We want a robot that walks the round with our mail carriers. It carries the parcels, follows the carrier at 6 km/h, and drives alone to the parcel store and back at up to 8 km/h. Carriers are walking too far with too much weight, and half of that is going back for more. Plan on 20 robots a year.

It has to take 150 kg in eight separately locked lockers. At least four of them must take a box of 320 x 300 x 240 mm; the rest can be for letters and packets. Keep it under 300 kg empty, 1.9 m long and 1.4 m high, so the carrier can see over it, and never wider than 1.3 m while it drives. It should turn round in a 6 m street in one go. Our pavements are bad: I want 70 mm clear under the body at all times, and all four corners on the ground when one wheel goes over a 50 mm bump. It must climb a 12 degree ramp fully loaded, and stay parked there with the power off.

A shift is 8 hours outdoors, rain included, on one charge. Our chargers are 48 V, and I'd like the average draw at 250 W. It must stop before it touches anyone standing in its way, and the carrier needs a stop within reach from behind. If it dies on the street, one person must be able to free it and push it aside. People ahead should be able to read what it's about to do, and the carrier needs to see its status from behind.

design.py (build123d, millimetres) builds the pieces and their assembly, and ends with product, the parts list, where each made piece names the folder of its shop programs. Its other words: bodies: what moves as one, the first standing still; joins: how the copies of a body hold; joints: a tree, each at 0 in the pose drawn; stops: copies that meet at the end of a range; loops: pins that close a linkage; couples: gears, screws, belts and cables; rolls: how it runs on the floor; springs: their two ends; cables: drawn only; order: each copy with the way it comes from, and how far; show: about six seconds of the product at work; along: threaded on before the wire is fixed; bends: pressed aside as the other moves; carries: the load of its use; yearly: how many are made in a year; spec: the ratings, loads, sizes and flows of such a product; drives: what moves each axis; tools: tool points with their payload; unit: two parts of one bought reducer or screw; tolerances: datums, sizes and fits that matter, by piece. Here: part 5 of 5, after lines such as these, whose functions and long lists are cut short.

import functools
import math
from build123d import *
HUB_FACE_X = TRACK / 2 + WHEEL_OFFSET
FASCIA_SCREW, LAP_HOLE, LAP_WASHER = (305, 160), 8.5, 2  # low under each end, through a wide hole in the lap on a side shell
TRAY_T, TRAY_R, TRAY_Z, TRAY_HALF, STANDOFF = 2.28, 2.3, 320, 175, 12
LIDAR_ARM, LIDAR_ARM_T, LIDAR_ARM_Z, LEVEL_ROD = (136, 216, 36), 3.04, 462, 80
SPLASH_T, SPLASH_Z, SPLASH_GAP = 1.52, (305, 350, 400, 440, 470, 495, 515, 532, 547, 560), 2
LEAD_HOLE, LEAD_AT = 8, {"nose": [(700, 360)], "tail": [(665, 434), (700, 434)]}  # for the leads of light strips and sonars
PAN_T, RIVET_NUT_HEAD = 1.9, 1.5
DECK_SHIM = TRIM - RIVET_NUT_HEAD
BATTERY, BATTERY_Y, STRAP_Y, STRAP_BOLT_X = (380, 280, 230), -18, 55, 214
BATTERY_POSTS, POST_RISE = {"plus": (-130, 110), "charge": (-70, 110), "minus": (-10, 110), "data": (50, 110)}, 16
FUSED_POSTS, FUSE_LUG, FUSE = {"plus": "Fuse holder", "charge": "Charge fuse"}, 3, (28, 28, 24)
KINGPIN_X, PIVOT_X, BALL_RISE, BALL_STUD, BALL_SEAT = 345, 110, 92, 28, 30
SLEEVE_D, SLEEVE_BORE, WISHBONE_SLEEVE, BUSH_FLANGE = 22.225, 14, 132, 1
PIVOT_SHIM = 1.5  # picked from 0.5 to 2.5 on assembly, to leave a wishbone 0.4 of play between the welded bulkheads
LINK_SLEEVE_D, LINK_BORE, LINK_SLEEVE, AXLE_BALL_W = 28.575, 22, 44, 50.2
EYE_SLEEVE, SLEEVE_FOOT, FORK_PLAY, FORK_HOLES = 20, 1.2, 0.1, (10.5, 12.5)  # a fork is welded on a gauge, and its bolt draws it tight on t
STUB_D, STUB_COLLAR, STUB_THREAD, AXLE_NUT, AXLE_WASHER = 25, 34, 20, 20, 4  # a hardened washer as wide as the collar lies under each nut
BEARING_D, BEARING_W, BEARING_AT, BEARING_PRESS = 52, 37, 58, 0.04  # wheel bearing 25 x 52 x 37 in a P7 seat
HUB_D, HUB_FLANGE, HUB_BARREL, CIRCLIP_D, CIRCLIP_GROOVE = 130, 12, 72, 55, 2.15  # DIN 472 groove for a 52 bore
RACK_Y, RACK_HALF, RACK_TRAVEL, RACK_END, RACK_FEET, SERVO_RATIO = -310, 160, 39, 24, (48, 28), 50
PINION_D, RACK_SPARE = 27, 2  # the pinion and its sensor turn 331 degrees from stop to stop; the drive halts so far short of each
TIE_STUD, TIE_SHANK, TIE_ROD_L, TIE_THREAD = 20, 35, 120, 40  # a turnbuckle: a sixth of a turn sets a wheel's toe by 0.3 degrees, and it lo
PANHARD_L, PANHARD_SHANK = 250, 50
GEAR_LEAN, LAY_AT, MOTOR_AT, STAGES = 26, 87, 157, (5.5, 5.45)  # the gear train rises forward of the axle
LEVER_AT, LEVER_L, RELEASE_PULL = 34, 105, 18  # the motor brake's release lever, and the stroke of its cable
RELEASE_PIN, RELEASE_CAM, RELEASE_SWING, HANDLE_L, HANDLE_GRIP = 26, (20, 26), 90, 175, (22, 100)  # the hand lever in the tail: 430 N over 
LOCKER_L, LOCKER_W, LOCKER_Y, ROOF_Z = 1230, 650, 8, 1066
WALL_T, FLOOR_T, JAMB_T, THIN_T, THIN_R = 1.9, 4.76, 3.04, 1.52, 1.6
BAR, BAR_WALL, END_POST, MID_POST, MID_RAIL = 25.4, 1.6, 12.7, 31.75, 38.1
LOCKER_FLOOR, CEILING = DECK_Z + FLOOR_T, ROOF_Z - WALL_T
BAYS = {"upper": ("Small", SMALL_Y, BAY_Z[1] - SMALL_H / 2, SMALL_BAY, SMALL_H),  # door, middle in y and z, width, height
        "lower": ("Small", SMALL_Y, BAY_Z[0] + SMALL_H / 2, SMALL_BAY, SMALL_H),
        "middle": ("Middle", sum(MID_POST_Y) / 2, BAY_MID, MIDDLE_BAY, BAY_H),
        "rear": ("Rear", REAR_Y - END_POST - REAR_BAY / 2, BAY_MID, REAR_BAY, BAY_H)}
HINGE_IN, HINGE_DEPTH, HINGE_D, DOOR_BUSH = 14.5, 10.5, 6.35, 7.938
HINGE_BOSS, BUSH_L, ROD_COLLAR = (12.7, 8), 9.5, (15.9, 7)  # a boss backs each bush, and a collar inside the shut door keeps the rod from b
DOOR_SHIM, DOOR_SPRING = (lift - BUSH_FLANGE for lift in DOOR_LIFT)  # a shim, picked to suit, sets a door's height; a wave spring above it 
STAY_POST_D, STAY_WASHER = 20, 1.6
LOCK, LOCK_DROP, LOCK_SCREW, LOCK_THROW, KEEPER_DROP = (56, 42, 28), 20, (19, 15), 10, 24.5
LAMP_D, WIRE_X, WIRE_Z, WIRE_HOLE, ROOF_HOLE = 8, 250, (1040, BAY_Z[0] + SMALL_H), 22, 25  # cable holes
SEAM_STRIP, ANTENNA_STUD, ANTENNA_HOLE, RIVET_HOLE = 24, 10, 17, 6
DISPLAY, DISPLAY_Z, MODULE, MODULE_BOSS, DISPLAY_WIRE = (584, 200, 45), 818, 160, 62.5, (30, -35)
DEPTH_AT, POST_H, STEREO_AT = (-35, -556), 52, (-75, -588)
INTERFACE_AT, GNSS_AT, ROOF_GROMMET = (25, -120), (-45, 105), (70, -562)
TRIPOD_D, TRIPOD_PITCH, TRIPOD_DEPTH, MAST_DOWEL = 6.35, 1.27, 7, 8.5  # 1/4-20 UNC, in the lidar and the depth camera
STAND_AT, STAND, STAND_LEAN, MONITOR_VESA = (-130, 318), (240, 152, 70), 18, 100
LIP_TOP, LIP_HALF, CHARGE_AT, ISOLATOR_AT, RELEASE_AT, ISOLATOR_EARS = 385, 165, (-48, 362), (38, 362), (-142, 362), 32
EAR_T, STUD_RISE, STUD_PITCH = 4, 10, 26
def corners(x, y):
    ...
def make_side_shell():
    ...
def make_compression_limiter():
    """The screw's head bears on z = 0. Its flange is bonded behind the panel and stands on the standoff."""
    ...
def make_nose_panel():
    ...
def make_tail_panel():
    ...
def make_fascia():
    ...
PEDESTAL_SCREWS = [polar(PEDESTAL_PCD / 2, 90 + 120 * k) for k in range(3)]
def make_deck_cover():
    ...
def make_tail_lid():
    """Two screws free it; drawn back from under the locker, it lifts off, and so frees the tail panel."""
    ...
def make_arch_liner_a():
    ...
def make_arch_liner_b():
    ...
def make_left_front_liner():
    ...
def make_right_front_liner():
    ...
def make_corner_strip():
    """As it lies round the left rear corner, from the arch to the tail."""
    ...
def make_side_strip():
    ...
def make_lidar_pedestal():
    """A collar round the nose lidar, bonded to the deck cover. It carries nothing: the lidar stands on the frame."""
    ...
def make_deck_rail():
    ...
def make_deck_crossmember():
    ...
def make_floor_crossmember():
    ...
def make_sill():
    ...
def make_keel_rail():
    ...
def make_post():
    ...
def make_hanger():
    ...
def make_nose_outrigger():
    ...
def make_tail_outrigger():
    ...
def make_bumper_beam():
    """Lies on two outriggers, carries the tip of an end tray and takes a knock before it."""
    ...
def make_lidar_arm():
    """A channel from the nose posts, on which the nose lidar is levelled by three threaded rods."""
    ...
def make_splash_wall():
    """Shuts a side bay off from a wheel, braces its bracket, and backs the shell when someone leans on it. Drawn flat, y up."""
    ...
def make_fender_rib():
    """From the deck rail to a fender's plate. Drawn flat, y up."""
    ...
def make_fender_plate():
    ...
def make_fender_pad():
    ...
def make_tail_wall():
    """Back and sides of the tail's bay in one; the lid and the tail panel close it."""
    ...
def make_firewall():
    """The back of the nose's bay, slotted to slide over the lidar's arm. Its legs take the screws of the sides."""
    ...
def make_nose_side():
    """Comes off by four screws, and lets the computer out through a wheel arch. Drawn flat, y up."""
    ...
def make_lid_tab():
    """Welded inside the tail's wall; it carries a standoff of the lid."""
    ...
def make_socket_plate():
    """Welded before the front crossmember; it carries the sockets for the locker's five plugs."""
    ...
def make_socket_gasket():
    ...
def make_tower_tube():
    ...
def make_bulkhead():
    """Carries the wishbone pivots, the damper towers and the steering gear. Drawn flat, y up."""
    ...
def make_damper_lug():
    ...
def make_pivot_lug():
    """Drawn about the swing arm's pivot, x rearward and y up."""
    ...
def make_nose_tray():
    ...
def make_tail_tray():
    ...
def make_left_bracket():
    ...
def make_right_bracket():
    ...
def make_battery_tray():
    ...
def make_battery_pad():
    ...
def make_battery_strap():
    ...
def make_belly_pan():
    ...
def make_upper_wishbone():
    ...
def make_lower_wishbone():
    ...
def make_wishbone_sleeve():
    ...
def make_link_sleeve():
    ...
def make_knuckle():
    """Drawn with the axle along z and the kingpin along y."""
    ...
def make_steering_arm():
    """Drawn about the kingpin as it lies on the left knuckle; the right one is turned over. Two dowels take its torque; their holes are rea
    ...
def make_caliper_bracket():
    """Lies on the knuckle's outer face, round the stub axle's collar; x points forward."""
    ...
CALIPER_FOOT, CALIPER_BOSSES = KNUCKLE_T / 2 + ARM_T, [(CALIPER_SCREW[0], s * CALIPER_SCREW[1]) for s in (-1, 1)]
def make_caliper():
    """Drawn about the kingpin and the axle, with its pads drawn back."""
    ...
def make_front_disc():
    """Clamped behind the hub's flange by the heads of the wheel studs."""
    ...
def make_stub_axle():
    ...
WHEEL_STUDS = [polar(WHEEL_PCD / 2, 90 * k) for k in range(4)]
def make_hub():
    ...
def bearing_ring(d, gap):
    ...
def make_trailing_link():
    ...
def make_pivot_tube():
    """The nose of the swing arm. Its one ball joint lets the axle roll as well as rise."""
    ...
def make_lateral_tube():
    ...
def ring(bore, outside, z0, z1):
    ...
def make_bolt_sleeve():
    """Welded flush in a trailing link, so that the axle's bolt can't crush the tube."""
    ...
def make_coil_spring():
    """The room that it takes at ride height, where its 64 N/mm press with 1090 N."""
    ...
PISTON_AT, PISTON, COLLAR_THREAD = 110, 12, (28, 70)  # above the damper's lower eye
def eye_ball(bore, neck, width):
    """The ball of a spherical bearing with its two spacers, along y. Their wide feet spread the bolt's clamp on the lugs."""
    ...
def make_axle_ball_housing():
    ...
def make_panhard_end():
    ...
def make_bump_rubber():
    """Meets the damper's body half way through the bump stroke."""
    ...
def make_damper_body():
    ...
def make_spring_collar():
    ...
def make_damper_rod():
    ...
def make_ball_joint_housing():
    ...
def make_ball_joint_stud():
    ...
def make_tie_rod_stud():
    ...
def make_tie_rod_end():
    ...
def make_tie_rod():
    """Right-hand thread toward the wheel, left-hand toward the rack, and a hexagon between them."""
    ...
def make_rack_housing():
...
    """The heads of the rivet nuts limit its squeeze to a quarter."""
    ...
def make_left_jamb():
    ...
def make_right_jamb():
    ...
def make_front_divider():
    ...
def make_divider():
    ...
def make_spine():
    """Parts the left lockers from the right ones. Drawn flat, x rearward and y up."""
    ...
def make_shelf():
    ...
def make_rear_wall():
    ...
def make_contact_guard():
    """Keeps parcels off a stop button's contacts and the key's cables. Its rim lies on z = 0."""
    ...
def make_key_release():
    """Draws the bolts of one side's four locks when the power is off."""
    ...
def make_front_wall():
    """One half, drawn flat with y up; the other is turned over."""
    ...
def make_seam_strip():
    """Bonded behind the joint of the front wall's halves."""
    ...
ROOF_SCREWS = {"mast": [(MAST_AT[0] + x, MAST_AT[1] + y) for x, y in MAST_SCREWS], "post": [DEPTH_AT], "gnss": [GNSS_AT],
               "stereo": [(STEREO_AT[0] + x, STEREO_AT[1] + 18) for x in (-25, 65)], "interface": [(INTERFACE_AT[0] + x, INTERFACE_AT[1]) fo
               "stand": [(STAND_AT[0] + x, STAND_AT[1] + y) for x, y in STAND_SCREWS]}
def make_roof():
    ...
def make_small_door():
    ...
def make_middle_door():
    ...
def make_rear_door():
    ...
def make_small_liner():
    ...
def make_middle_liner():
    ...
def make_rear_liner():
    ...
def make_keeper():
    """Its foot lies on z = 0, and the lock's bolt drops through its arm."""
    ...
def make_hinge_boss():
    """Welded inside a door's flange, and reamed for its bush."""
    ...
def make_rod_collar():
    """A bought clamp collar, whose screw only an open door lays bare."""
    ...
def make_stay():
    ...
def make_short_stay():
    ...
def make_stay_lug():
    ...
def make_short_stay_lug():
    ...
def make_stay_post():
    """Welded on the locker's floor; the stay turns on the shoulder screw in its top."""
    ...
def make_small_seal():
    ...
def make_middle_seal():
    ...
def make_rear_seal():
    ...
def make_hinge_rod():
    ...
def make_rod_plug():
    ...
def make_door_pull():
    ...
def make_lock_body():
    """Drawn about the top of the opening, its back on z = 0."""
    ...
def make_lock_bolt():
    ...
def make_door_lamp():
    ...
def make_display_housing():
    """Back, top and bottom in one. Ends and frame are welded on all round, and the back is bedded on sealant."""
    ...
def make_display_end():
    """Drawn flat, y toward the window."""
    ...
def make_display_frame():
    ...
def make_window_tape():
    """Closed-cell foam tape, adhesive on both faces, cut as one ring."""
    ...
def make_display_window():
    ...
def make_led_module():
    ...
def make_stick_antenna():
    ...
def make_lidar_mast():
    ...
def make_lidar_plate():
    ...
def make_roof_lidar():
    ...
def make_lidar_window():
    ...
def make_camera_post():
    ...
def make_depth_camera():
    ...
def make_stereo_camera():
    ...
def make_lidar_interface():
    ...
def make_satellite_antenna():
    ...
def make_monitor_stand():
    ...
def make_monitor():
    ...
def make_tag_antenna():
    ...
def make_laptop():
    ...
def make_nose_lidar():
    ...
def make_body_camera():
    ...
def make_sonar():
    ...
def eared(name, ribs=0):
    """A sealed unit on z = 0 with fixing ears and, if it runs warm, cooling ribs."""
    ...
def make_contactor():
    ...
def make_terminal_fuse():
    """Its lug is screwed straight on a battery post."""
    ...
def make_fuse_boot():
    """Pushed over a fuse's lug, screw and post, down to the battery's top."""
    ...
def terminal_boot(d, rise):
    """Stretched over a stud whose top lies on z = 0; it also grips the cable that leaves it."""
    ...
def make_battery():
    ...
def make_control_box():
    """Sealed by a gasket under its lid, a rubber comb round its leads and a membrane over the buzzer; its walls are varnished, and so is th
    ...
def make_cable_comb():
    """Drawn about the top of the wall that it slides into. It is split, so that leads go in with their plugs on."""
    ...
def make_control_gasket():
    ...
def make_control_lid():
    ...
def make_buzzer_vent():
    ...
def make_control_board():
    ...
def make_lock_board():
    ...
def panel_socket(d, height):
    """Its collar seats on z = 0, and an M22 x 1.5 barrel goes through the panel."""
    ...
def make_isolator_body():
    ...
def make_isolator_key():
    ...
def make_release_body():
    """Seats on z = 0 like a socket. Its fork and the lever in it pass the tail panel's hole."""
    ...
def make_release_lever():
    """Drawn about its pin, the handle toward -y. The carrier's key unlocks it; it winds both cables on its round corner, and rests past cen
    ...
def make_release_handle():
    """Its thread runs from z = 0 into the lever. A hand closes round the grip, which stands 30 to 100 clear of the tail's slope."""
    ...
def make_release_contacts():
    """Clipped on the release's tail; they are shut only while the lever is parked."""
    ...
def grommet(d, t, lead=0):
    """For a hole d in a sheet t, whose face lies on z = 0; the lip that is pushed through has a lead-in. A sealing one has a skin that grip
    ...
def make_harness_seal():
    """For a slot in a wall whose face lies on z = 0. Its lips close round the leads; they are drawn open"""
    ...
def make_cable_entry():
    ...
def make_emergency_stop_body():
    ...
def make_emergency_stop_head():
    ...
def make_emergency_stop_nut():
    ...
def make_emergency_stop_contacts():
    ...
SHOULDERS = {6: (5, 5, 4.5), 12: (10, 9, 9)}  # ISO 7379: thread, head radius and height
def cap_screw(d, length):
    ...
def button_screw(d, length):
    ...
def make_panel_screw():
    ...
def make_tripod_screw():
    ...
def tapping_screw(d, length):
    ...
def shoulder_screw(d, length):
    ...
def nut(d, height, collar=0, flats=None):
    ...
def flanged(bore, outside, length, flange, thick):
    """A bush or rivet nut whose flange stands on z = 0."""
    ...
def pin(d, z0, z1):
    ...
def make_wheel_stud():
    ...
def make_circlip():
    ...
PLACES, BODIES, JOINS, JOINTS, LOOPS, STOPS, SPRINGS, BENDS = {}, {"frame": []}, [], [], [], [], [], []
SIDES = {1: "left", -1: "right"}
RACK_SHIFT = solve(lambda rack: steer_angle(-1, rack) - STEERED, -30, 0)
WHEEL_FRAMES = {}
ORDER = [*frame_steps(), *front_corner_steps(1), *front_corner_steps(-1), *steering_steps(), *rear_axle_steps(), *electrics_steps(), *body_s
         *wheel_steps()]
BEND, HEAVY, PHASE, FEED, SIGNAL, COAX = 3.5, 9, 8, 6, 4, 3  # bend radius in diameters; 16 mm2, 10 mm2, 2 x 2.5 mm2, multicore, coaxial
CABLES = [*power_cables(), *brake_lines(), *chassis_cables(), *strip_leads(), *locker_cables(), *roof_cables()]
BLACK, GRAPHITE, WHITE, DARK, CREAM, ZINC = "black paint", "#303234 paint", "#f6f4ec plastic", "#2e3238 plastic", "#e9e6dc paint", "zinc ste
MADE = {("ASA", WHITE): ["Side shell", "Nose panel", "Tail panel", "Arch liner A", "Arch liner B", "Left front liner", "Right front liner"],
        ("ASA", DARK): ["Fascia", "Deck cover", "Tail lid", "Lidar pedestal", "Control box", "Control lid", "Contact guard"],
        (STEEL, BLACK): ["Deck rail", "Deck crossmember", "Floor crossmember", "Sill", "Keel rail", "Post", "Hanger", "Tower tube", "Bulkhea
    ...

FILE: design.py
STANDARD = {"Screw M3x6": "ISO7380 M3x6", "Screw M4x8": "ISO7380 M4x8", "Screw M4x12": "ISO7380 M4x12", "Screw M5x10": "ISO7380 M5x10", "Screw M5x12": "ISO7380 M5x12",
            "Screw M5x16": "ISO7380 M5x16", "Screw M6x16": "ISO7380 M6x16", "Screw M8x16": "ISO4762 M8x16", "Screw M8x20": "ISO4762 M8x20", "Screw M8x25": "ISO4762 M8x25",
            "Screw M8x30": "ISO4762 M8x30", "Screw M8x55": "ISO4762 M8x55", "Screw M8x65": "ISO4762 M8x65", "Screw M10x45": "ISO4762 M10x45", "Screw M12x80": "ISO4762 M12x80",
            "Tapping screw 2.9x9.5": "TAPPING 2.9x9.5",
            "Thin nut M8": "ISO4035 M8", "Thin nut M10": "ISO4035 M10", "Lock nut M5": "ISO7040 M5", "Lock nut M8": "ISO7040 M8", "Lock nut M10": "ISO7040 M10",
            "Lock nut M12": "ISO7040 M12", "Thin nut M12": "ISO4035 M12", "Nut M5": "ISO4032 M5", "Panhard rod": f"ROD M12x{PANHARD_L}", "Level rod": f"ROD M5x{LEVEL_ROD}", "Dowel 8x20": "ISO2338 8x20",
            "Washer M6": "ISO7089 M6", "Friction washer": "NYLON M6", "Wave washer": "DIN137 M6", "Washer M8": "ISO7089 M8", "Dowel 4x10": "ISO2338 4x10", "Standoff M5x12": "STANDOFF M5x12", "Standoff M3x8": "STANDOFF M3x8"}


def thread(d, start, end, male=False, pitch=None):
    return {"male": male, "d": d, "pitch": pitch or {4: 0.7, 5: 0.8, 6: 1, 8: 1.25, 10: 1.5, 12: 1.75}[d], "from": list(start), "to": list(end)}


def tapped(d, places, depth, z=0):
    return [thread(d, (x, y, z), (x, y, z + depth)) for x, y in places]


def bought(name, material, finish, grams, threads=(), **words):
    return {"bought": name, "material": material, "finish": finish, "grams": grams, **({"threads": list(threads)} if threads else {}), **words}


AXLE_UNIT = "transaxle: 48 V 1.5 kW brushless motor with two-output safety encoder, 30:1 helical gearbox with differential, 24 V 16 N m spring brake with release lever"
RACK_UNIT = "electric steering rack: 48 V 100 W servo, 50:1 planetary reducer, 27 mm pinion, absolute sensor; greased, and sealed by two clipped bellows"
WHEEL_UNIT, DAMPER_UNIT = "12 x 5J alloy wheel, 4 x 100, with tubeless tyre 165/60 R12", "oil damper, 265 between 10 mm spherical eyes with spacers 20 wide, stroke 32, threaded body, bump rubber"
BALL_UNIT = "sealed, knurled press-in ball joint 30, stud M12"
TIE_UNITS = {hand: f"sealed tie-rod end M10 {words}, ball 22, hardened stud M12" for hand, words in (("Tie", "right-hand"), ("Left-hand", "left-hand"))}
BEARING_UNIT, LIDAR_UNIT = "sealed double-row wheel bearing 25 x 52 x 37", "16-beam lidar 12 V 8 W"
LOCK_UNIT, STOP_UNIT = "slam bolt lock with gear motor and cam 12 V 5 W, pull 80 N, with door switch and cable release", "emergency stop button 22 mm, 40 mm head, twist release, 2 NC that open if their block comes off"
ISOLATOR_UNIT, RELEASE_UNIT = "battery isolator switch 48 V 150 A with detent key", "key-locked over-centre lever control with detents, two Bowden cables, stroke 18, and a switch block of 2 NC that open positively"
AXLE_BALL_UNIT, PANHARD_UNIT = "sealed pillow-ball bush 12 x 22 x 44, inner sleeve 50.2", "rod end, female M12, with spacers 20 wide for a 10 mm bolt"
BARREL = [thread(22, (0, 0, 0), (0, 0, -16), True, 1.5)]
ORIGIN = [(0, 0)]
TRIPOD = [thread(TRIPOD_D, (0, 0, 0), (0, 0, TRIPOD_DEPTH), pitch=TRIPOD_PITCH)]

BOUGHT = {
    "Wheel rim": bought(WHEEL_UNIT, "aluminium", "#35373a paint", 4300),
    "Tyre": bought(WHEEL_UNIT, "rubber", "#222222 rubber", 5200),
    "Wheel cap": bought("wheel centre cap 60", "ABS", "black plastic", 15),
    "Wheel nut": bought("wheel nut M12 x 1.5", "steel", "chrome", 24, [thread(12, (0, 0, 0), (0, 0, 15), pitch=1.5)]),
    "Axle nut": bought("all-metal self-locking axle nut M20 x 1.5", "steel", ZINC, 62, [thread(20, (0, 0, 0), (0, 0, AXLE_NUT), pitch=1.5)]),
    "Axle washer": bought("hardened thrust washer 20.5 x 34 x 4, 45 HRC", "hardened steel", "blackened steel", 18),
    "Wheel stud": bought("knurled wheel stud M12 x 1.5", "steel", "blackened steel", 45, [thread(12, (0, 0, HUB_FLANGE), (0, 0, HUB_FLANGE + 30), True, 1.5)]),
    "Wheel bearing inner": bought(BEARING_UNIT, "bearing steel", "steel", 130),
    "Wheel bearing outer": bought(BEARING_UNIT, "bearing steel", "steel", 190),
    "Circlip": bought("internal circlip DIN 472 52", "spring steel", "blackened steel", 8, flexible=True),
    "Pivot bush": bought("flanged composite bush 12 x 14 x 12, flange 20", "mild steel strip with sintered bronze and PTFE lining", "tin-plated steel", 5),
    "Ball joint housing": bought(BALL_UNIT, "steel", ZINC, 95),
    "Ball joint stud": bought(BALL_UNIT, "steel", "blackened steel", 85, [thread(12, (0, 0, BALL_STUD), (0, 0, BALL_STUD + 24), True)]),
    **{f"{hand} rod end": bought(unit, "steel", ZINC, 85, [thread(10, (TIE_SHANK, 0, 0), (TIE_SHANK - 20, 0, 0))]) for hand, unit in TIE_UNITS.items()},
    **{f"{hand} rod stud": bought(unit, "steel", ZINC, 78, [thread(12, (0, 0, TIE_STUD), (0, 0, TIE_STUD + RACK_END), True)]) for hand, unit in TIE_UNITS.items()},
    "Tie rod": bought(f"turnbuckle rod M10 x {TIE_ROD_L}, right- and left-hand thread, hexagon 13", "steel", ZINC, 87,
                      [thread(10, (0, 0, z), (0, 0, z - TIE_THREAD), True) for z in (0, TIE_THREAD - TIE_ROD_L)]),
    "Left-hand nut": bought("thin nut DIN 439 M10, left-hand", "steel", ZINC, 6, tapped(10, ORIGIN, 5)),
    "Damper body": bought(DAMPER_UNIT, "steel", BLACK, 600, [thread(40, (0, 0, COLLAR_THREAD[0]), (0, 0, COLLAR_THREAD[1]), True, 1.5)]),
    "Spring collar": bought("self-locking spring collar M40 x 1.5", "aluminium", "red paint", 35, [thread(40, (0, 0, -6), (0, 0, 6), pitch=1.5)]),
    "Damper rod": bought(DAMPER_UNIT, "steel", "chrome", 330),
    "Damper ball": bought(DAMPER_UNIT, "bearing steel", "steel", 15),
    "Bump rubber": bought(DAMPER_UNIT, "rubber", "black rubber", 18),
    "Axle ball housing": bought(AXLE_BALL_UNIT, "steel", ZINC, 45),
    "Axle ball": bought(AXLE_BALL_UNIT, "bearing steel", "steel", 30),
    "Panhard end": bought(PANHARD_UNIT, "steel", ZINC, 80, tapped(12, ORIGIN, -24, PANHARD_SHANK)),
    "Panhard ball": bought(PANHARD_UNIT, "bearing steel", "steel", 15),
    "Pivot shim": bought("shim ring DIN 988 12 x 18 x 1.5", "steel", ZINC, 1.6),
    "Lap washer": bought("heavy washer DIN 7349 M5, 5.3 x 15 x 2", "steel", ZINC, 2.4),
    "Caliper": bought("floating hydraulic brake caliper, 25 mm piston, with pads for a 220 x 5 disc", "aluminium", BLACK, 620, tapped(8, CALIPER_BOSSES, 16, CALIPER_FOOT)),
    "Brake unit": bought("sealed spring-applied master cylinder, 50 bar, lifted by 24 V 22 W or by its release cable", "aluminium", BLACK, 2800),
    "Release body": bought(RELEASE_UNIT, "steel", ZINC, 180, BARREL),
    "Release lever": bought(RELEASE_UNIT, "steel", ZINC, 90, [thread(12, (0, -RELEASE_CAM[1] / 2, 0), (0, 17 - RELEASE_CAM[1] / 2, 0))]),
    "Release contacts": bought(RELEASE_UNIT, "PA6", "grey plastic", 22),
    "Release handle": bought("lever handle M12 x 175 with a cylindrical grip 22", "steel", "red plastic", 250, [thread(12, (0, 0, 0), (0, 0, -14), True)]),
    **{f"Shoulder screw {d}x{length}": bought(f"shoulder screw ISO 7379 {d} x {length}, M{SHOULDERS[d][0]}", "steel", "blackened steel", grams,
                                              [thread(SHOULDERS[d][0], (0, 0, -length), (0, 0, -length - d - 3), True)])
       for d, length, grams in ((6, 4, 5), (6, 8, 6), (12, 150, 158))},
    "Rivet nut M8": bought("steel rivet nut M8 x 18, as set", "steel", ZINC, 7, tapped(8, ORIGIN, -10, -6.5)),
    "Rivet nut M6": bought("steel rivet nut M6 x 16, as set", "steel", ZINC, 4, tapped(6, ORIGIN, -9, -5.5)),
    "Rivet nut M4": bought("small-head steel rivet nut M4 x 10, as set", "steel", ZINC, 1.2, tapped(4, ORIGIN, -7, -3)),
    "Deck shim": bought("shim ring DIN 988 9 x 15 x 1.1", "steel", ZINC, 1),
    "Panel nut M22": bought("lock nut M22 x 1.5", "brass", "nickel", 9, [thread(22, (0, 0, 0), (0, 0, 5), pitch=1.5)]),
    "Rack housing": bought(RACK_UNIT, "aluminium", "aluminium", 750),
    "Rack bar": bought(RACK_UNIT, "steel", "steel", 1050, tapped(12, corners(RACK_HALF, 0), RACK_END, -RACK_END / 2)),
    **{f"{side.title()} rack boot": bought(RACK_UNIT, "rubber CR", "black rubber", 22) for side in SIDES.values()},
    "Boot clip": bought(RACK_UNIT, "stainless steel", "stainless steel", 2.5),
    "Steering pinion": bought(RACK_UNIT, "steel", "steel", 550),
    "Steering reducer": bought(RACK_UNIT, "steel", "aluminium", 700),
    "Servo stator": bought(RACK_UNIT, "steel and copper", BLACK, 480),
    "Servo rotor": bought(RACK_UNIT, "steel and magnets", "steel", 170),
    "Steering sensor": bought(RACK_UNIT, "PBT", "black plastic", 50),
    "Transaxle case": bought(AXLE_UNIT, "aluminium", "aluminium", 7500),
    "Differential": bought(AXLE_UNIT, "steel", "steel", 3200),
    "Lay gear": bought(AXLE_UNIT, "steel", "steel", 1700),
    "Half shaft": bought(AXLE_UNIT, "steel", "steel", 3800, [thread(12, (x, y, HUB_FACE_X), (x, y, HUB_FACE_X + 30), True, 1.5) for x, y in WHEEL_STUDS]),
    "Axle bearing": bought(AXLE_UNIT, "bearing steel", "steel", 200),
    "Motor stator": bought(AXLE_UNIT, "steel and copper", BLACK, 6200),
    "Motor rotor": bought(AXLE_UNIT, "steel and magnets", "steel", 3200),
    "Motor encoder": bought(AXLE_UNIT, "aluminium", "black plastic", 120),
    "Brake body": bought(AXLE_UNIT, "steel", ZINC, 2300),
    "Brake disc": bought(AXLE_UNIT, "steel", "blackened steel", 260),
    "Brake lever": bought(AXLE_UNIT, "steel", ZINC, 140),
    "Battery": bought("lithium iron phosphate battery 48 V 50 Ah 100 A with management board, protection, thermistor and handles", "steel", "#2c4a7c paint", 28000,
                      tapped(8, [BATTERY_POSTS[name] for name in FUSED_POSTS], -14, BATTERY[2] + POST_RISE)),
    "Computer": bought("sealed fanless computer 24 V 60 W with fused outputs", "aluminium", BLACK, 3200),
    "Inertial unit": bought("sealed inertial measuring unit 24 V 1 W", "aluminium", "orange paint", 60),
    "Ethernet switch": bought("sealed Ethernet switch 24 V 4 W", "aluminium", "blue paint", 220),
    "Converter 24 V": bought("sealed DC converter 48 V to 24 V 10 A with fused outputs", "aluminium", "aluminium", 480),
    "Converter 12 V": bought("sealed DC converter 48 V to 12 V 15 A with fused outputs", "aluminium", "aluminium", 480),
    "Contactor": bought("sealed DC contactor 100 A with precharge, coil 24 V", "PA6", "black plastic", 380),
    "Fuse holder": bought("sealed terminal fuse holder with fuse 100 A 58 V", "PA6", "red plastic", 80),
    "Charge fuse": bought("sealed terminal fuse holder with fuse 25 A 58 V", "PA6", "red plastic", 80),
    "Branch fuses": bought("sealed two-way fuse box 58 V with fuses 15 A and 10 A and a minus bar", "PA6", "black plastic", 90),
    "Safety relay": bought("sealed programmable safety relay 24 V: two-channel stop and OSSD inputs, encoder speed and direction monitor, contactor, STO and field-select outputs, radio stop receiver",
                           "PC", "yellow plastic", 260),
    "Traction drive": bought("sealed brushless motor drive 48 V 100 A with two 24 V brake outputs, two-channel STO input, CAN", "aluminium", "aluminium", 1700),
    "Steering drive": bought("sealed servo drive 48 V 10 A, CAN", "aluminium", BLACK, 330),
    "Router": bought("5G and Wi-Fi router with satellite receiver and four Ethernet ports, 12 V 10 W", "aluminium", BLACK, 380),
    "Display controller": bought("LED panel controller with 5 V supply 12 V 40 W", "aluminium", "aluminium", 180),
    "Charge socket": bought("charge socket 58 V 20 A with cap", "PA6", "black plastic", 60, BARREL),
    "Deck connector": bought("sealed bulkhead connector, 12 ways, 60 V 15 A", "aluminium", "nickel", 70, BARREL),
    "Ethernet socket": bought("sealed bulkhead coupler, Ethernet", "PA6", "black plastic", 25, BARREL),
    "Video socket": bought("sealed bulkhead coupler, HDMI", "PA6", "black plastic", 25, BARREL),
    "USB socket": bought("sealed bulkhead coupler, USB 3", "PA6", "black plastic", 25, BARREL),
    "Locker fuses": bought("sealed fuse box 12 V, six ways of 1 to 5 A, with a CAN junction", "PA6", "black plastic", 130),
    "Key release": bought("key cylinder with a four-way Bowden pull", "zinc", "chrome", 90, BARREL),
    "Panel screw": bought("flanged button screw ISO 7380-2 M5 x 16 with a nylon locking patch", "stainless steel", "stainless steel", 3.5, [thread(5, (0, 0, 0), (0, 0, -16), True)]),
    "Security screw": bought("pin-Torx button screw M4 x 12", "stainless steel", "stainless steel", 1.6, [thread(4, (0, 0, 0), (0, 0, -12), True)]),
    "Lidar screw": bought("socket head cap screw 1/4-20 UNC x 1", "stainless steel", "stainless steel", 8, [thread(TRIPOD_D, (0, 0, 0), (0, 0, -25.4), True, TRIPOD_PITCH)]),
    "Door shim": bought("shim ring 6.6 x 12.7 x 1.5", "stainless steel", "stainless steel", 1.1),
    "Door spring": bought("wave spring washer 6.6 x 12.7, free height 4.5, 50 N at 2.5", "stainless spring steel", "stainless steel", 0.5),
    "Rod collar": bought("one-piece clamp collar 6.35 x 15.9 x 7 with its screw, holds 1 kN", "stainless steel", "stainless steel", 8),
    "Isolator body": bought(ISOLATOR_UNIT, "PA6", "black plastic", 160, tapped(4, corners(ISOLATOR_EARS, 0), -8)),
    "Isolator key": bought(ISOLATOR_UNIT, "PA6", "red plastic", 8),
    "Stop button body": bought(STOP_UNIT, "PA6", "yellow plastic", 14, [thread(22, (0, 0, -13), (0, 0, -0.5), True, 1.5)]),
    "Stop button head": bought(STOP_UNIT, "PA6", "red plastic", 14),
    "Stop button nut": bought(STOP_UNIT, "PA6", "grey plastic", 4, [thread(22, (0, 0, -8), (0, 0, -2), pitch=1.5)]),
    "Stop button contacts": bought(STOP_UNIT, "PA6", "grey plastic", 28),
    "Lock body": bought(LOCK_UNIT, "steel", ZINC, 150, [thread(4, (s * LOCK_SCREW[0], -LOCK_SCREW[1], 0), (s * LOCK_SCREW[0], -LOCK_SCREW[1], -10)) for s in (-1, 1)]),
    "Lock bolt": bought(LOCK_UNIT, "steel", "chrome", 22),
    "Door lamp": bought("push-in LED marker lamp 12 V in a rubber sleeve, for an 8 mm hole", "rubber EPDM", "#c8c8c4 rubber", 4),

    "Door pull": bought("snap-in flush pull 36 x 104", "PA6", "#111111 plastic", 14),
    "Door bush": bought("flanged plain bush 6.35 x 7.94 x 9.5, flange 12.7, plastic", "acetal", "grey plastic", 0.4),
    "LED module": bought("outdoor LED matrix module 160 x 160, 5 V 12 W", "PC", "black plastic", 200, tapped(4, corners(MODULE_BOSS, MODULE_BOSS), 10)),
    **{f"{colour} antenna": bought(f"swivel stick antenna, {band}, with bulkhead stud", "TPU", f"{colour.lower()} plastic", 28, [thread(8, (0, 0, 0), (0, 0, -ANTENNA_STUD), True)])
       for colour, band in (("White", "5G"), ("Black", "Wi-Fi"))},
    "Roof lidar": bought(LIDAR_UNIT, "aluminium", "aluminium", 760, TRIPOD),
    "Lidar window": bought(LIDAR_UNIT, "PC", "#101820 plastic", 70),
    "Nose lidar": bought("planar safety lidar 24 V 6 W with two OSSD outputs and four switched fields", "PC", "#0e0e10 plastic", 520, tapped(5, PEDESTAL_SCREWS, 10)),
    "Depth camera": bought("depth camera, USB 5 V 3 W", "aluminium", "aluminium", 110, TRIPOD),
    "Stereo camera": bought("stereo camera, USB 5 V 2 W", "aluminium", BLACK, 170, tapped(5, [(x - STEREO_AT[0], y - STEREO_AT[1]) for x, y in ROOF_SCREWS["stereo"]], 10)),
    "Lidar interface": bought("lidar interface box 12 V", "ABS", "black plastic", 150, tapped(5, [(x - INTERFACE_AT[0], 0) for x, _ in ROOF_SCREWS["interface"]], 10)),
    "Satellite antenna": bought("satellite antenna, screw mount", "ASA", "grey plastic", 110, tapped(5, ORIGIN, 10)),
    "Monitor": bought("10 inch outdoor monitor 12 V 8 W, VESA 100", "ABS", "black plastic", 620, tapped(4, corners(MONITOR_VESA / 2, MONITOR_VESA / 2), 10)),
    "Tag antenna": bought("round UWB reader with an antenna array: range and bearing of the carrier's tag, 12 V 2 W, CAN", "ASA", "white plastic", 120),
    "Laptop": bought("13 inch service laptop", "aluminium", "#141414 paint", 1300, prop=True),
    "Body camera": bought("sealed fisheye camera 24 V 1 W", "aluminium", BLACK, 60),
    "Sonar": bought("ultrasonic sensor 5 V", "PBT", "black plastic", 15),
    "Corner strip": bought("polyurethane-potted LED strip 6 x 2, 24 V 2 W, 220 long", "TPU", "#b9bcbe plastic", 4),
    "Side strip": bought("polyurethane-potted LED strip 6 x 2, 24 V 1.5 W, 150 long", "TPU", "#b9bcbe plastic", 3),
    "Cable comb": bought("split cable entry seal for eight 4 mm leads, IP65", "rubber EPDM", "black rubber", 8),
    "Buzzer vent": bought("acoustic vent membrane 26 on a self-adhesive polyester ring, IP67", "PET", "white plastic", 0.3),
    "Rod plug": bought("rubber blanking plug for a 6.6 hole", "rubber EPDM", "#303234 rubber", 0.3),
    "Cable entry": bought("split, sealed cable entry 25 for eight leads with their plugs on, with strain relief", "rubber EPDM", "black rubber", 4),
    "Harness seal": bought("split, self-closing cable entry seal for a slot 24 x 114, IP54", "rubber EPDM", "black rubber", 16),
    "Stud boot": bought("terminal boot for a 12 mm stud", "rubber EPDM", "red rubber", 2),
    "Post boot": bought("terminal boot for a 20 mm battery post", "rubber EPDM", "black rubber", 4),
    "Fuse boot": bought("terminal boot for a fuse holder on a battery post", "rubber EPDM", "red rubber", 10),
    "Grommet 8": bought("rubber grommet 8 x 4 x 1.5", "rubber EPDM", "black rubber", 0.4),
    "Grommet 17": bought("rubber grommet 17 x 11 x 1.6", "rubber EPDM", "black rubber", 1),
    "Grommet 25": bought("sealing grommet 25 x 2 with a skin that grips a 6 mm lead, IP67", "rubber EPDM", "black rubber", 3),
    "Grommet 22": bought("rubber grommet 22 x 16 x 1.5", "rubber EPDM", "black rubber", 2)}

PIECES = {**{name: {"folder": name.lower().replace(" ", "_"), "material": material, "finish": finish} for (material, finish), names in MADE.items() for name in names},
          **{name: {"bought": size, **({"finish": ZINC} if "crew" in name else {})} for name, size in STANDARD.items()}, **BOUGHT}


def copies(name, shape):
    return [at * shape for at in PLACES[name]]


if __name__ == "__main__":
    assembly = Compound(children=[
        *copies("Floor crossmember", make_floor_crossmember()),  # Floor crossmember
        *copies("Sill", make_sill()),  # Sill
        *copies("Keel rail", make_keel_rail()),  # Keel rail
        *copies("Post", make_post()),  # Post
        *copies("Deck rail", make_deck_rail()),  # Deck rail
        *copies("Deck crossmember", make_deck_crossmember()),  # Deck crossmember
        *copies("Hanger", make_hanger()),  # Hanger
        *copies("Nose outrigger", make_nose_outrigger()),  # Nose outrigger
        *copies("Tail outrigger", make_tail_outrigger()),  # Tail outrigger
        *copies("Bumper beam", make_bumper_beam()),  # Bumper beam
        *copies("Lidar arm", make_lidar_arm()),  # Lidar arm
        *copies("Bulkhead", make_bulkhead()),  # Bulkhead
        *copies("Tower tube", make_tower_tube()),  # Tower tube
        *copies("Damper lug", make_damper_lug()),  # Damper lug
        *copies("Pivot lug", make_pivot_lug()),  # Pivot lug
        *copies("Battery tray", make_battery_tray()),  # Battery tray
        *copies("Nose tray", make_nose_tray()),  # Nose tray
        *copies("Right bracket", make_right_bracket()),  # Right bracket
        *copies("Tail tray", make_tail_tray()),  # Tail tray
        *copies("Left bracket", make_left_bracket()),  # Left bracket
        *copies("Splash wall", make_splash_wall()),  # Splash wall
        *copies("Firewall", make_firewall()),  # Firewall
        *copies("Socket plate", make_socket_plate()),  # Socket plate
        *copies("Tail wall", make_tail_wall()),  # Tail wall
        *copies("Lid tab", make_lid_tab()),  # Lid tab
        *copies("Fender rib", make_fender_rib()),  # Fender rib
        *copies("Fender plate", make_fender_plate()),  # Fender plate
        *copies("Fender pad", make_fender_pad()),  # Fender pad
        *copies("Harness seal", make_harness_seal()),  # Harness seal
        *copies("Grommet 8", grommet(LEAD_HOLE, SPLASH_T)),  # Grommet 8
        *copies("Standoff M5x12", ring(5, 7.1, 0, STANDOFF)),  # Standoff M5x12
        *copies("Rivet nut M4", ring(4, RIVET_HOLE, -10, 0)),  # Rivet nut M4
        *copies("Rivet nut M8", flanged(8, 11, 18, 16, RIVET_NUT_HEAD)),  # Rivet nut M8
        *copies("Rivet nut M6", flanged(6, 9, 16, 13, RIVET_NUT_HEAD)),  # Rivet nut M6
        *copies("Lower wishbone", make_lower_wishbone()),  # Lower wishbone
        *copies("Wishbone sleeve", make_wishbone_sleeve()),  # Wishbone sleeve
        *copies("Pivot bush", flanged(12.02, SLEEVE_BORE + 0.05, 12, 20, BUSH_FLANGE)),  # Pivot bush
        *copies("Pivot shim", ring(12.1, 18, 0, PIVOT_SHIM)),  # Pivot shim
        *copies("Ball joint housing", make_ball_joint_housing()),  # Ball joint housing
        *copies("Ball joint stud", make_ball_joint_stud()),  # Ball joint stud
        *copies("Upper wishbone", make_upper_wishbone()),  # Upper wishbone
        *copies("Damper body", make_damper_body()),  # Damper body
        *copies("Damper rod", make_damper_rod()),  # Damper rod
        *copies("Damper ball", eye_ball(10, 13, EYE_SLEEVE)),  # Damper ball
        *copies("Bump rubber", make_bump_rubber()),  # Bump rubber
        *copies("Coil spring", make_coil_spring()),  # Coil spring
        *copies("Spring collar", make_spring_collar()),  # Spring collar
        *copies("Knuckle", make_knuckle()),  # Knuckle
        *copies("Hub", make_hub()),  # Hub
        *copies("Front disc", make_front_disc()),  # Front disc
        *copies("Caliper bracket", make_caliper_bracket()),  # Caliper bracket
        *copies("Caliper", make_caliper()),  # Caliper
        *copies("Screw M8x55", cap_screw(8, 55)),  # Screw M8x55
        *copies("Stub axle", make_stub_axle()),  # Stub axle
        *copies("Wheel bearing inner", bearing_ring(STUB_D, 0)),  # Wheel bearing inner
        *copies("Wheel bearing outer", bearing_ring(BEARING_D, 0.03)),  # Wheel bearing outer
        *copies("Wheel stud", make_wheel_stud()),  # Wheel stud
        *copies("Circlip", make_circlip()),  # Circlip
        *copies("Axle washer", ring(STUB_THREAD + 0.5, STUB_COLLAR, 0, AXLE_WASHER)),  # Axle washer
        *copies("Axle nut", nut(20, AXLE_NUT)),  # Axle nut
        *copies("Steering arm", make_steering_arm()),  # Steering arm
        *copies("Dowel 8x20", pin(8, 0, 20)),  # Dowel 8x20
        *copies("Screw M8x20", cap_screw(8, 20)),  # Screw M8x20
        *copies("Lock nut M8", nut(8, 6.8, 2.4)),  # Lock nut M8
        *copies("Screw M10x45", cap_screw(10, 45)),  # Screw M10x45
        *copies("Lock nut M10", nut(10, 8.4, 3)),  # Lock nut M10
        *copies("Shoulder screw 12x150", shoulder_screw(12, 150)),  # Shoulder screw 12x150
        *copies("Rack housing", make_rack_housing()),  # Rack housing
        *copies("Rack bar", make_rack_bar()),  # Rack bar
        *copies("Left rack boot", rack_boot(1)),  # Left rack boot
        *copies("Right rack boot", rack_boot(-1)),  # Right rack boot
        *copies("Boot clip", make_boot_clip()),  # Boot clip
        *copies("Steering pinion", make_steering_pinion()),  # Steering pinion
        *copies("Steering reducer", make_steering_reducer()),  # Steering reducer
        *copies("Servo stator", make_servo_stator()),  # Servo stator
        *copies("Servo rotor", make_servo_rotor()),  # Servo rotor
        *copies("Steering sensor", make_steering_sensor()),  # Steering sensor
        *copies("Screw M8x30", cap_screw(8, 30)),  # Screw M8x30
        *copies("Tie rod", make_tie_rod()),  # Tie rod
        *copies("Thin nut M10", nut(10, 5)),  # Thin nut M10
        *copies("Tie rod end", make_tie_rod_end()),  # Tie rod end
        *copies("Tie rod stud", make_tie_rod_stud()),  # Tie rod stud
        *copies("Left-hand nut", nut(10, 5)),  # Left-hand nut
        *copies("Left-hand rod end", make_tie_rod_end()),  # Left-hand rod end
        *copies("Left-hand rod stud", make_tie_rod_stud()),  # Left-hand rod stud
        *copies("Lock nut M12", nut(12, 10.8, 3.6)),  # Lock nut M12
        *copies("Trailing link", make_trailing_link()),  # Trailing link
        *copies("Lateral tube", make_lateral_tube()),  # Lateral tube
        *copies("Pivot tube", make_pivot_tube()),  # Pivot tube
        *copies("Link sleeve", make_link_sleeve()),  # Link sleeve
        *copies("Axle ball housing", make_axle_ball_housing()),  # Axle ball housing
        *copies("Axle ball", eye_ball(12, 15, AXLE_BALL_W)),  # Axle ball
        *copies("Bolt sleeve", make_bolt_sleeve()),  # Bolt sleeve
        *copies("Screw M12x80", cap_screw(12, 80)),  # Screw M12x80
        *copies("Transaxle case", make_transaxle_case()),  # Transaxle case
        *copies("Differential", make_differential()),  # Differential
        *copies("Lay gear", make_lay_gear()),  # Lay gear
        *copies("Motor stator", make_motor_stator()),  # Motor stator
        *copies("Motor rotor", make_motor_rotor()),  # Motor rotor
        *copies("Motor encoder", make_motor_encoder()),  # Motor encoder
        *copies("Brake body", make_brake_body()),  # Brake body
        *copies("Brake disc", make_brake_disc()),  # Brake disc
        *copies("Brake lever", make_brake_lever()),  # Brake lever
        *copies("Half shaft", make_half_shaft()),  # Half shaft
        *copies("Axle bearing", make_axle_bearing()),  # Axle bearing
        *copies("Screw M8x65", cap_screw(8, 65)),  # Screw M8x65
        *copies("Panhard rod", pin(12, -PANHARD_L, 0)),  # Panhard rod
        *copies("Thin nut M12", nut(12, 6)),  # Thin nut M12
        *copies("Panhard end", make_panhard_end()),  # Panhard end
        *copies("Panhard ball", eye_ball(10, 13, EYE_SLEEVE)),  # Panhard ball
        *copies("Computer", eared("Computer", 12)),  # Computer
        *copies("Screw M4x12", button_screw(4, 12)),  # Screw M4x12
        *copies("Inertial unit", eared("Inertial unit")),  # Inertial unit
        *copies("Ethernet switch", eared("Ethernet switch")),  # Ethernet switch
        *copies("Converter 24 V", eared("Converter 24 V", 5)),  # Converter 24 V
        *copies("Converter 12 V", eared("Converter 12 V", 5)),  # Converter 12 V
        *copies("Contactor", make_contactor()),  # Contactor
        *copies("Fuse holder", make_terminal_fuse()),  # Fuse holder
        *copies("Charge fuse", make_terminal_fuse()),  # Charge fuse
        *copies("Branch fuses", eared("Branch fuses")),  # Branch fuses
        *copies("Brake unit", eared("Brake unit")),  # Brake unit
        *copies("Safety relay", eared("Safety relay")),  # Safety relay
        *copies("Steering drive", eared("Steering drive", 5)),  # Steering drive
        *copies("Control box", make_control_box()),  # Control box
        *copies("Traction drive", eared("Traction drive", 9)),  # Traction drive
        *copies("Control board", make_control_board()),  # Control board
        *copies("Tapping screw 2.9x9.5", tapping_screw(2.9, 9.5)),  # Tapping screw 2.9x9.5
        *copies("Control lid", make_control_lid()),  # Control lid
        *copies("Cable comb", make_cable_comb()),  # Cable comb
        *copies("Control gasket", make_control_gasket()),  # Control gasket
        *copies("Buzzer vent", make_buzzer_vent()),  # Buzzer vent
        *copies("Charge socket", panel_socket(36, 20)),  # Charge socket
        *copies("Panel nut M22", nut(22, 5)),  # Panel nut M22
        *copies("Isolator body", make_isolator_body()),  # Isolator body
        *copies("Isolator key", make_isolator_key()),  # Isolator key
        *copies("Release body", make_release_body()),  # Release body
        *copies("Release lever", make_release_lever()),  # Release lever
        *copies("Release contacts", make_release_contacts()),  # Release contacts
        *copies("Release handle", make_release_handle()),  # Release handle
        *copies("Screw M4x8", button_screw(4, 8)),  # Screw M4x8
        *copies("Battery", make_battery()),  # Battery
        *copies("Battery pad", make_battery_pad()),  # Battery pad
        *copies("Battery strap", make_battery_strap()),  # Battery strap
        *copies("Screw M8x16", cap_screw(8, 16)),  # Screw M8x16
        *copies("Fuse boot", make_fuse_boot()),  # Fuse boot
        *copies("Post boot", terminal_boot(20, POST_RISE)),  # Post boot
        *copies("Stud boot", terminal_boot(12, STUD_RISE)),  # Stud boot
        *copies("Socket gasket", make_socket_gasket()),  # Socket gasket
        *copies("Nose side", make_nose_side()),  # Nose side
        *copies("Belly pan", make_belly_pan()),  # Belly pan
        *copies("Screw M6x16", button_screw(6, 16)),  # Screw M6x16
        *copies("Side shell", make_side_shell()),  # Side shell
        *copies("Arch liner A", make_arch_liner_a()),  # Arch liner A
        *copies("Arch liner B", make_arch_liner_b()),  # Arch liner B
        *copies("Left front liner", make_left_front_liner()),  # Left front liner
        *copies("Right front liner", make_right_front_liner()),  # Right front liner
        *copies("Corner strip", make_corner_strip()),  # Corner strip
        *copies("Side strip", make_side_strip()),  # Side strip
        *copies("Body camera", make_body_camera()),  # Body camera
        *copies("Compression limiter", make_compression_limiter()),  # Compression limiter
        *copies("Panel screw", make_panel_screw()),  # Panel screw
        *copies("Screw M5x12", button_screw(5, 12)),  # Screw M5x12
        *copies("Nose panel", make_nose_panel()),  # Nose panel
        *copies("Fascia", make_fascia()),  # Fascia
        *copies("Screw M5x16", button_screw(5, 16)),  # Screw M5x16
        *copies("Lap washer", ring(5.3, 15, 0, LAP_WASHER)),  # Lap washer
        *copies("Lock nut M5", nut(5, 4.7, 1.5)),  # Lock nut M5
        *copies("Tail panel", make_tail_panel()),  # Tail panel
        *copies("Sonar", make_sonar()),  # Sonar
        *copies("Deck cover", make_deck_cover()),  # Deck cover
        *copies("Tail lid", make_tail_lid()),  # Tail lid
        *copies("Lidar pedestal", make_lidar_pedestal()),  # Lidar pedestal
        *copies("Nose lidar", make_nose_lidar()),  # Nose lidar
        *copies("Level rod", pin(5, -LEVEL_ROD, 0)),  # Level rod
        *copies("Nut M5", nut(5, 4.7)),  # Nut M5
        *copies("Locker floor", make_locker_floor()),  # Locker floor
        *copies("Hatch gasket", make_hatch_gasket()),  # Hatch gasket
        *copies("Floor hatch", make_floor_hatch()),  # Floor hatch
        *copies("Stay post", make_stay_post()),  # Stay post
        *copies("Left bottom rail", make_left_bottom_rail()),  # Left bottom rail
        *copies("End post", make_end_post()),  # End post
        *copies("Door post", make_door_post()),  # Door post
        *copies("Mid rail", make_mid_rail()),  # Mid rail
        *copies("Left top rail", make_left_top_rail()),  # Left top rail
        *copies("Left jamb", make_left_jamb()),  # Left jamb
        *copies("Right bottom rail", make_right_bottom_rail()),  # Right bottom rail
        *copies("Right top rail", make_right_top_rail()),  # Right top rail
        *copies("Right jamb", make_right_jamb()),  # Right jamb
        *copies("Front bottom rail", make_front_bottom_rail()),  # Front bottom rail
        *copies("Front top rail", make_front_top_rail()),  # Front top rail
        *copies("Rear rail", make_rear_rail()),  # Rear rail
        *copies("Spine", make_spine()),  # Spine
        *copies("Divider", make_divider()),  # Divider
        *copies("Front divider", make_front_divider()),  # Front divider
        *copies("Shelf", make_shelf()),  # Shelf
        *copies("Rear wall", make_rear_wall()),  # Rear wall
        *copies("Standoff M3x8", ring(3, 4.2, 0, 8)),  # Standoff M3x8
        *copies("Grommet 22", grommet(WIRE_HOLE, THIN_T)),  # Grommet 22
        *copies("Grommet 17", grommet(ANTENNA_HOLE, BAR_WALL)),  # Grommet 17
        *copies("Deck connector", panel_socket(30, 24)),  # Deck connector
        *copies("Ethernet socket", panel_socket(28, 20)),  # Ethernet socket
        *copies("Video socket", panel_socket(28, 20)),  # Video socket
        *copies("USB socket", panel_socket(28, 20)),  # USB socket
        *copies("Deck shim", ring(9, 15, 0, DECK_SHIM)),  # Deck shim
        *copies("Washer M8", ring(8.4, 16, 0, 1.6)),  # Washer M8
        *copies("Screw M8x25", cap_screw(8, 25)),  # Screw M8x25
        *copies("Router", eared("Router")),  # Router
        *copies("Locker fuses", eared("Locker fuses")),  # Locker fuses
        *copies("Display controller", eared("Display controller")),  # Display controller
        *copies("Lock board", make_lock_board()),  # Lock board
        *copies("Screw M3x6", button_screw(3, 6)),  # Screw M3x6
        *copies("Stop button body", make_emergency_stop_body()),  # Stop button body
        *copies("Stop button head", make_emergency_stop_head()),  # Stop button head
        *copies("Stop button nut", make_emergency_stop_nut()),  # Stop button nut
        *copies("Stop button contacts", make_emergency_stop_contacts()),  # Stop button contacts
        *copies("Key release", make_key_release()),  # Key release
        *copies("Contact guard", make_contact_guard()),  # Contact guard
        *copies("Lock body", make_lock_body()),  # Lock body
        *copies("Lock bolt", make_lock_bolt()),  # Lock bolt
        *copies("Small seal", make_small_seal()),  # Small seal
        *copies("Door lamp", make_door_lamp()),  # Door lamp
        *copies("Small door", make_small_door()),  # Small door
        *copies("Hinge boss", make_hinge_boss()),  # Hinge boss
        *copies("Rod collar", make_rod_collar()),  # Rod collar
        *copies("Small liner", make_small_liner()),  # Small liner
        *copies("Keeper", make_keeper()),  # Keeper
        *copies("Door pull", make_door_pull()),  # Door pull
        *copies("Door bush", flanged(HINGE_D + 0.06, DOOR_BUSH + 0.08, BUSH_L, HINGE_BOSS[0], BUSH_FLANGE)),  # Door bush
        *copies("Door shim", ring(6.6, HINGE_BOSS[0], 0, DOOR_SHIM)),  # Door shim
        *copies("Door spring", ring(6.6, HINGE_BOSS[0], 0, DOOR_SPRING)),  # Door spring
        *copies("Middle seal", make_middle_seal()),  # Middle seal
        *copies("Middle door", make_middle_door()),  # Middle door
        *copies("Middle liner", make_middle_liner()),  # Middle liner
        *copies("Stay lug", make_stay_lug()),  # Stay lug
        *copies("Stay", make_stay()),  # Stay
        *copies("Shoulder screw 6x4", shoulder_screw(6, 4)),  # Shoulder screw 6x4
        *copies("Shoulder screw 6x8", shoulder_screw(6, 8)),  # Shoulder screw 6x8
        *copies("Washer M6", ring(6.4, 12, 0, STAY_WASHER)),  # Washer M6
        *copies("Friction washer", ring(6.4, 12, 0, STAY_WASHER)),  # Friction washer
        *copies("Wave washer", ring(6.4, 12, 0, 0.5)),  # Wave washer
        *copies("Rear seal", make_rear_seal()),  # Rear seal
        *copies("Rear door", make_rear_door()),  # Rear door
        *copies("Rear liner", make_rear_liner()),  # Rear liner
        *copies("Short stay lug", make_short_stay_lug()),  # Short stay lug
        *copies("Short stay", make_short_stay()),  # Short stay
        *copies("Hinge rod", make_hinge_rod()),  # Hinge rod
        *copies("Display housing", make_display_housing()),  # Display housing
        *copies("Display end", make_display_end()),  # Display end
        *copies("Display frame", make_display_frame()),  # Display frame
        *copies("Window tape", make_window_tape()),  # Window tape
        *copies("Front wall", make_front_wall()),  # Front wall
        *copies("LED module", make_led_module()),  # LED module
        *copies("Seam strip", make_seam_strip()),  # Seam strip
        *copies("Grommet 25", grommet(ROOF_HOLE, WALL_T, FEED)),  # Grommet 25
        *copies("Display window", make_display_window()),  # Display window
        *copies("Security screw", button_screw(4, 12)),  # Security screw
        *copies("White antenna", make_stick_antenna()),  # White antenna
        *copies("Thin nut M8", nut(8, 4)),  # Thin nut M8
        *copies("Black antenna", make_stick_antenna()),  # Black antenna
        *copies("Lidar plate", make_lidar_plate()),  # Lidar plate
        *copies("Lidar mast", make_lidar_mast()),  # Lidar mast
        *copies("Dowel 4x10", pin(4, 0, 10)),  # Dowel 4x10
        *copies("Roof lidar", make_roof_lidar()),  # Roof lidar
        *copies("Lidar window", make_lidar_window()),  # Lidar window
        *copies("Lidar screw", make_tripod_screw()),  # Lidar screw
        *copies("Monitor stand", make_monitor_stand()),  # Monitor stand
        *copies("Monitor", make_monitor()),  # Monitor
        *copies("Tag antenna", make_tag_antenna()),  # Tag antenna
        *copies("Roof", make_roof()),  # Roof
        *copies("Camera post", make_camera_post()),  # Camera post
        *copies("Stereo camera", make_stereo_camera()),  # Stereo camera
        *copies("Lidar interface", make_lidar_interface()),  # Lidar interface
        *copies("Satellite antenna", make_satellite_antenna()),  # Satellite antenna
        *copies("Screw M5x10", button_screw(5, 10)),  # Screw M5x10
        *copies("Depth camera", make_depth_camera()),  # Depth camera
        *copies("Cable entry", make_cable_entry()),  # Cable entry
        *copies("Rod plug", make_rod_plug()),  # Rod plug
        *copies("Laptop", make_laptop()),  # Laptop
        *copies("Wheel rim", make_wheel_rim()),  # Wheel rim
        *copies("Tyre", make_tyre()),  # Tyre
        *copies("Wheel nut", nut(12, 15, flats=19)),  # Wheel nut
        *copies("Wheel cap", make_wheel_cap()),  # Wheel cap
    ])

LOCKS = [f"{side} {bay} lock" for side in SIDES.values() for bay in BAYS]
WHEELS = list(WHEEL_FRAMES)
SHOWN = [f"right {bay}" for bay in BAYS]

product = {
    "name": "Carrier-following postal robot",
    "yearly": 20,
    "pieces": PIECES,
    "bodies": BODIES,
    "joins": JOINS,
    "joints": JOINTS,
    "stops": STOPS,
    "loops": LOOPS,
    "springs": SPRINGS,
    "bends": BENDS,
    "couples": [*[{"follows": f"{side} rear wheel", "drive": "differential", "ratio": 1, "between": [f"Half shaft-{k}", "Differential-1"], "unit": True} for k, side in enumerate(SIDES.values(), 1)],
                {"follows": "lay gear", "drive": "differential", "ratio": -STAGES[1], "between": ["Lay gear-1", "Differential-1"], "unit": True},
                {"follows": "motor rotor", "drive": "lay gear", "ratio": -STAGES[0], "between": ["Motor rotor-1", "Lay gear-1"], "unit": True},
                {"follows": "steering pinion", "drive": "steering", "ratio": 360 / (math.pi * PINION_D), "between": ["Steering pinion-1", "Rack bar-1"], "unit": True},
                {"follows": "servo rotor", "drive": "steering pinion", "ratio": SERVO_RATIO, "between": ["Servo rotor-1", "Steering pinion-1"], "unit": True},
                {"follows": "brake lever", "drive": "brake release", "ratio": math.degrees(RELEASE_PULL / LEVER_L) / RELEASE_SWING, "between": ["Brake lever-1", "Release lever-1"], "cable": True}],
    "drives": [{"joint": "differential", "by": ["Motor stator-1", "Motor rotor-1"], "rated": 130, "peak": 300, "speed": 600, "brake": True},  # 4.8 N m x 30 x 0.9
               {"joint": "steering", "by": ["Servo stator-1", "Servo rotor-1"], "rated": 1000, "peak": 2500, "speed": 75},
               *[{"joint": lock, "by": [f"Lock body-{k}", f"Lock bolt-{k}"], "rated": 80, "peak": 120, "speed": 20} for k, lock in enumerate(LOCKS, 1)]],
    "rolls": {"along": [0, -1, 0], "wheels": [[wheel, f"Tyre-{k}"] for k, wheel in enumerate(WHEELS, 1)], "driven_by": "left rear wheel"},
    "tools": [{"on": "Locker floor-1", "at": [0, LOCKER_Y, LOCKER_FLOOR], "payload_kg": 150}],
    "carries": [{"on": ["Locker floor-1"], "newtons": 1500}],
    "tolerances": {"together": [["Knuckle", "Steering arm"]]},
    "cables": CABLES,
    "order": ORDER,
    "show": [{"move": {"steering": -RACK_SHIFT, "differential": 120}, "seconds": 1.2},
             {"move": {"steering": RACK_TRAVEL - RACK_SHIFT - RACK_SPARE, "differential": 220}, "seconds": 1},
             {"move": {"steering": -RACK_SHIFT, "differential": 320}, "seconds": 1},
             {"move": {f"{bay} lock": LOCK_THROW for bay in SHOWN}, "seconds": 0.8},
             {"move": {f"{bay} door": 95 for bay in SHOWN}, "seconds": 1.3},
             {"move": {f"{bay} door": 0 for bay in SHOWN}, "seconds": 1.1},
             {"move": {f"{bay} lock": 0 for bay in SHOWN}, "seconds": 0.8}],
    "spec": {"size": [1067, 1678, 1266], "grams": 250000, "volts": 48, "watts": 250, "run_hours": 8},
}
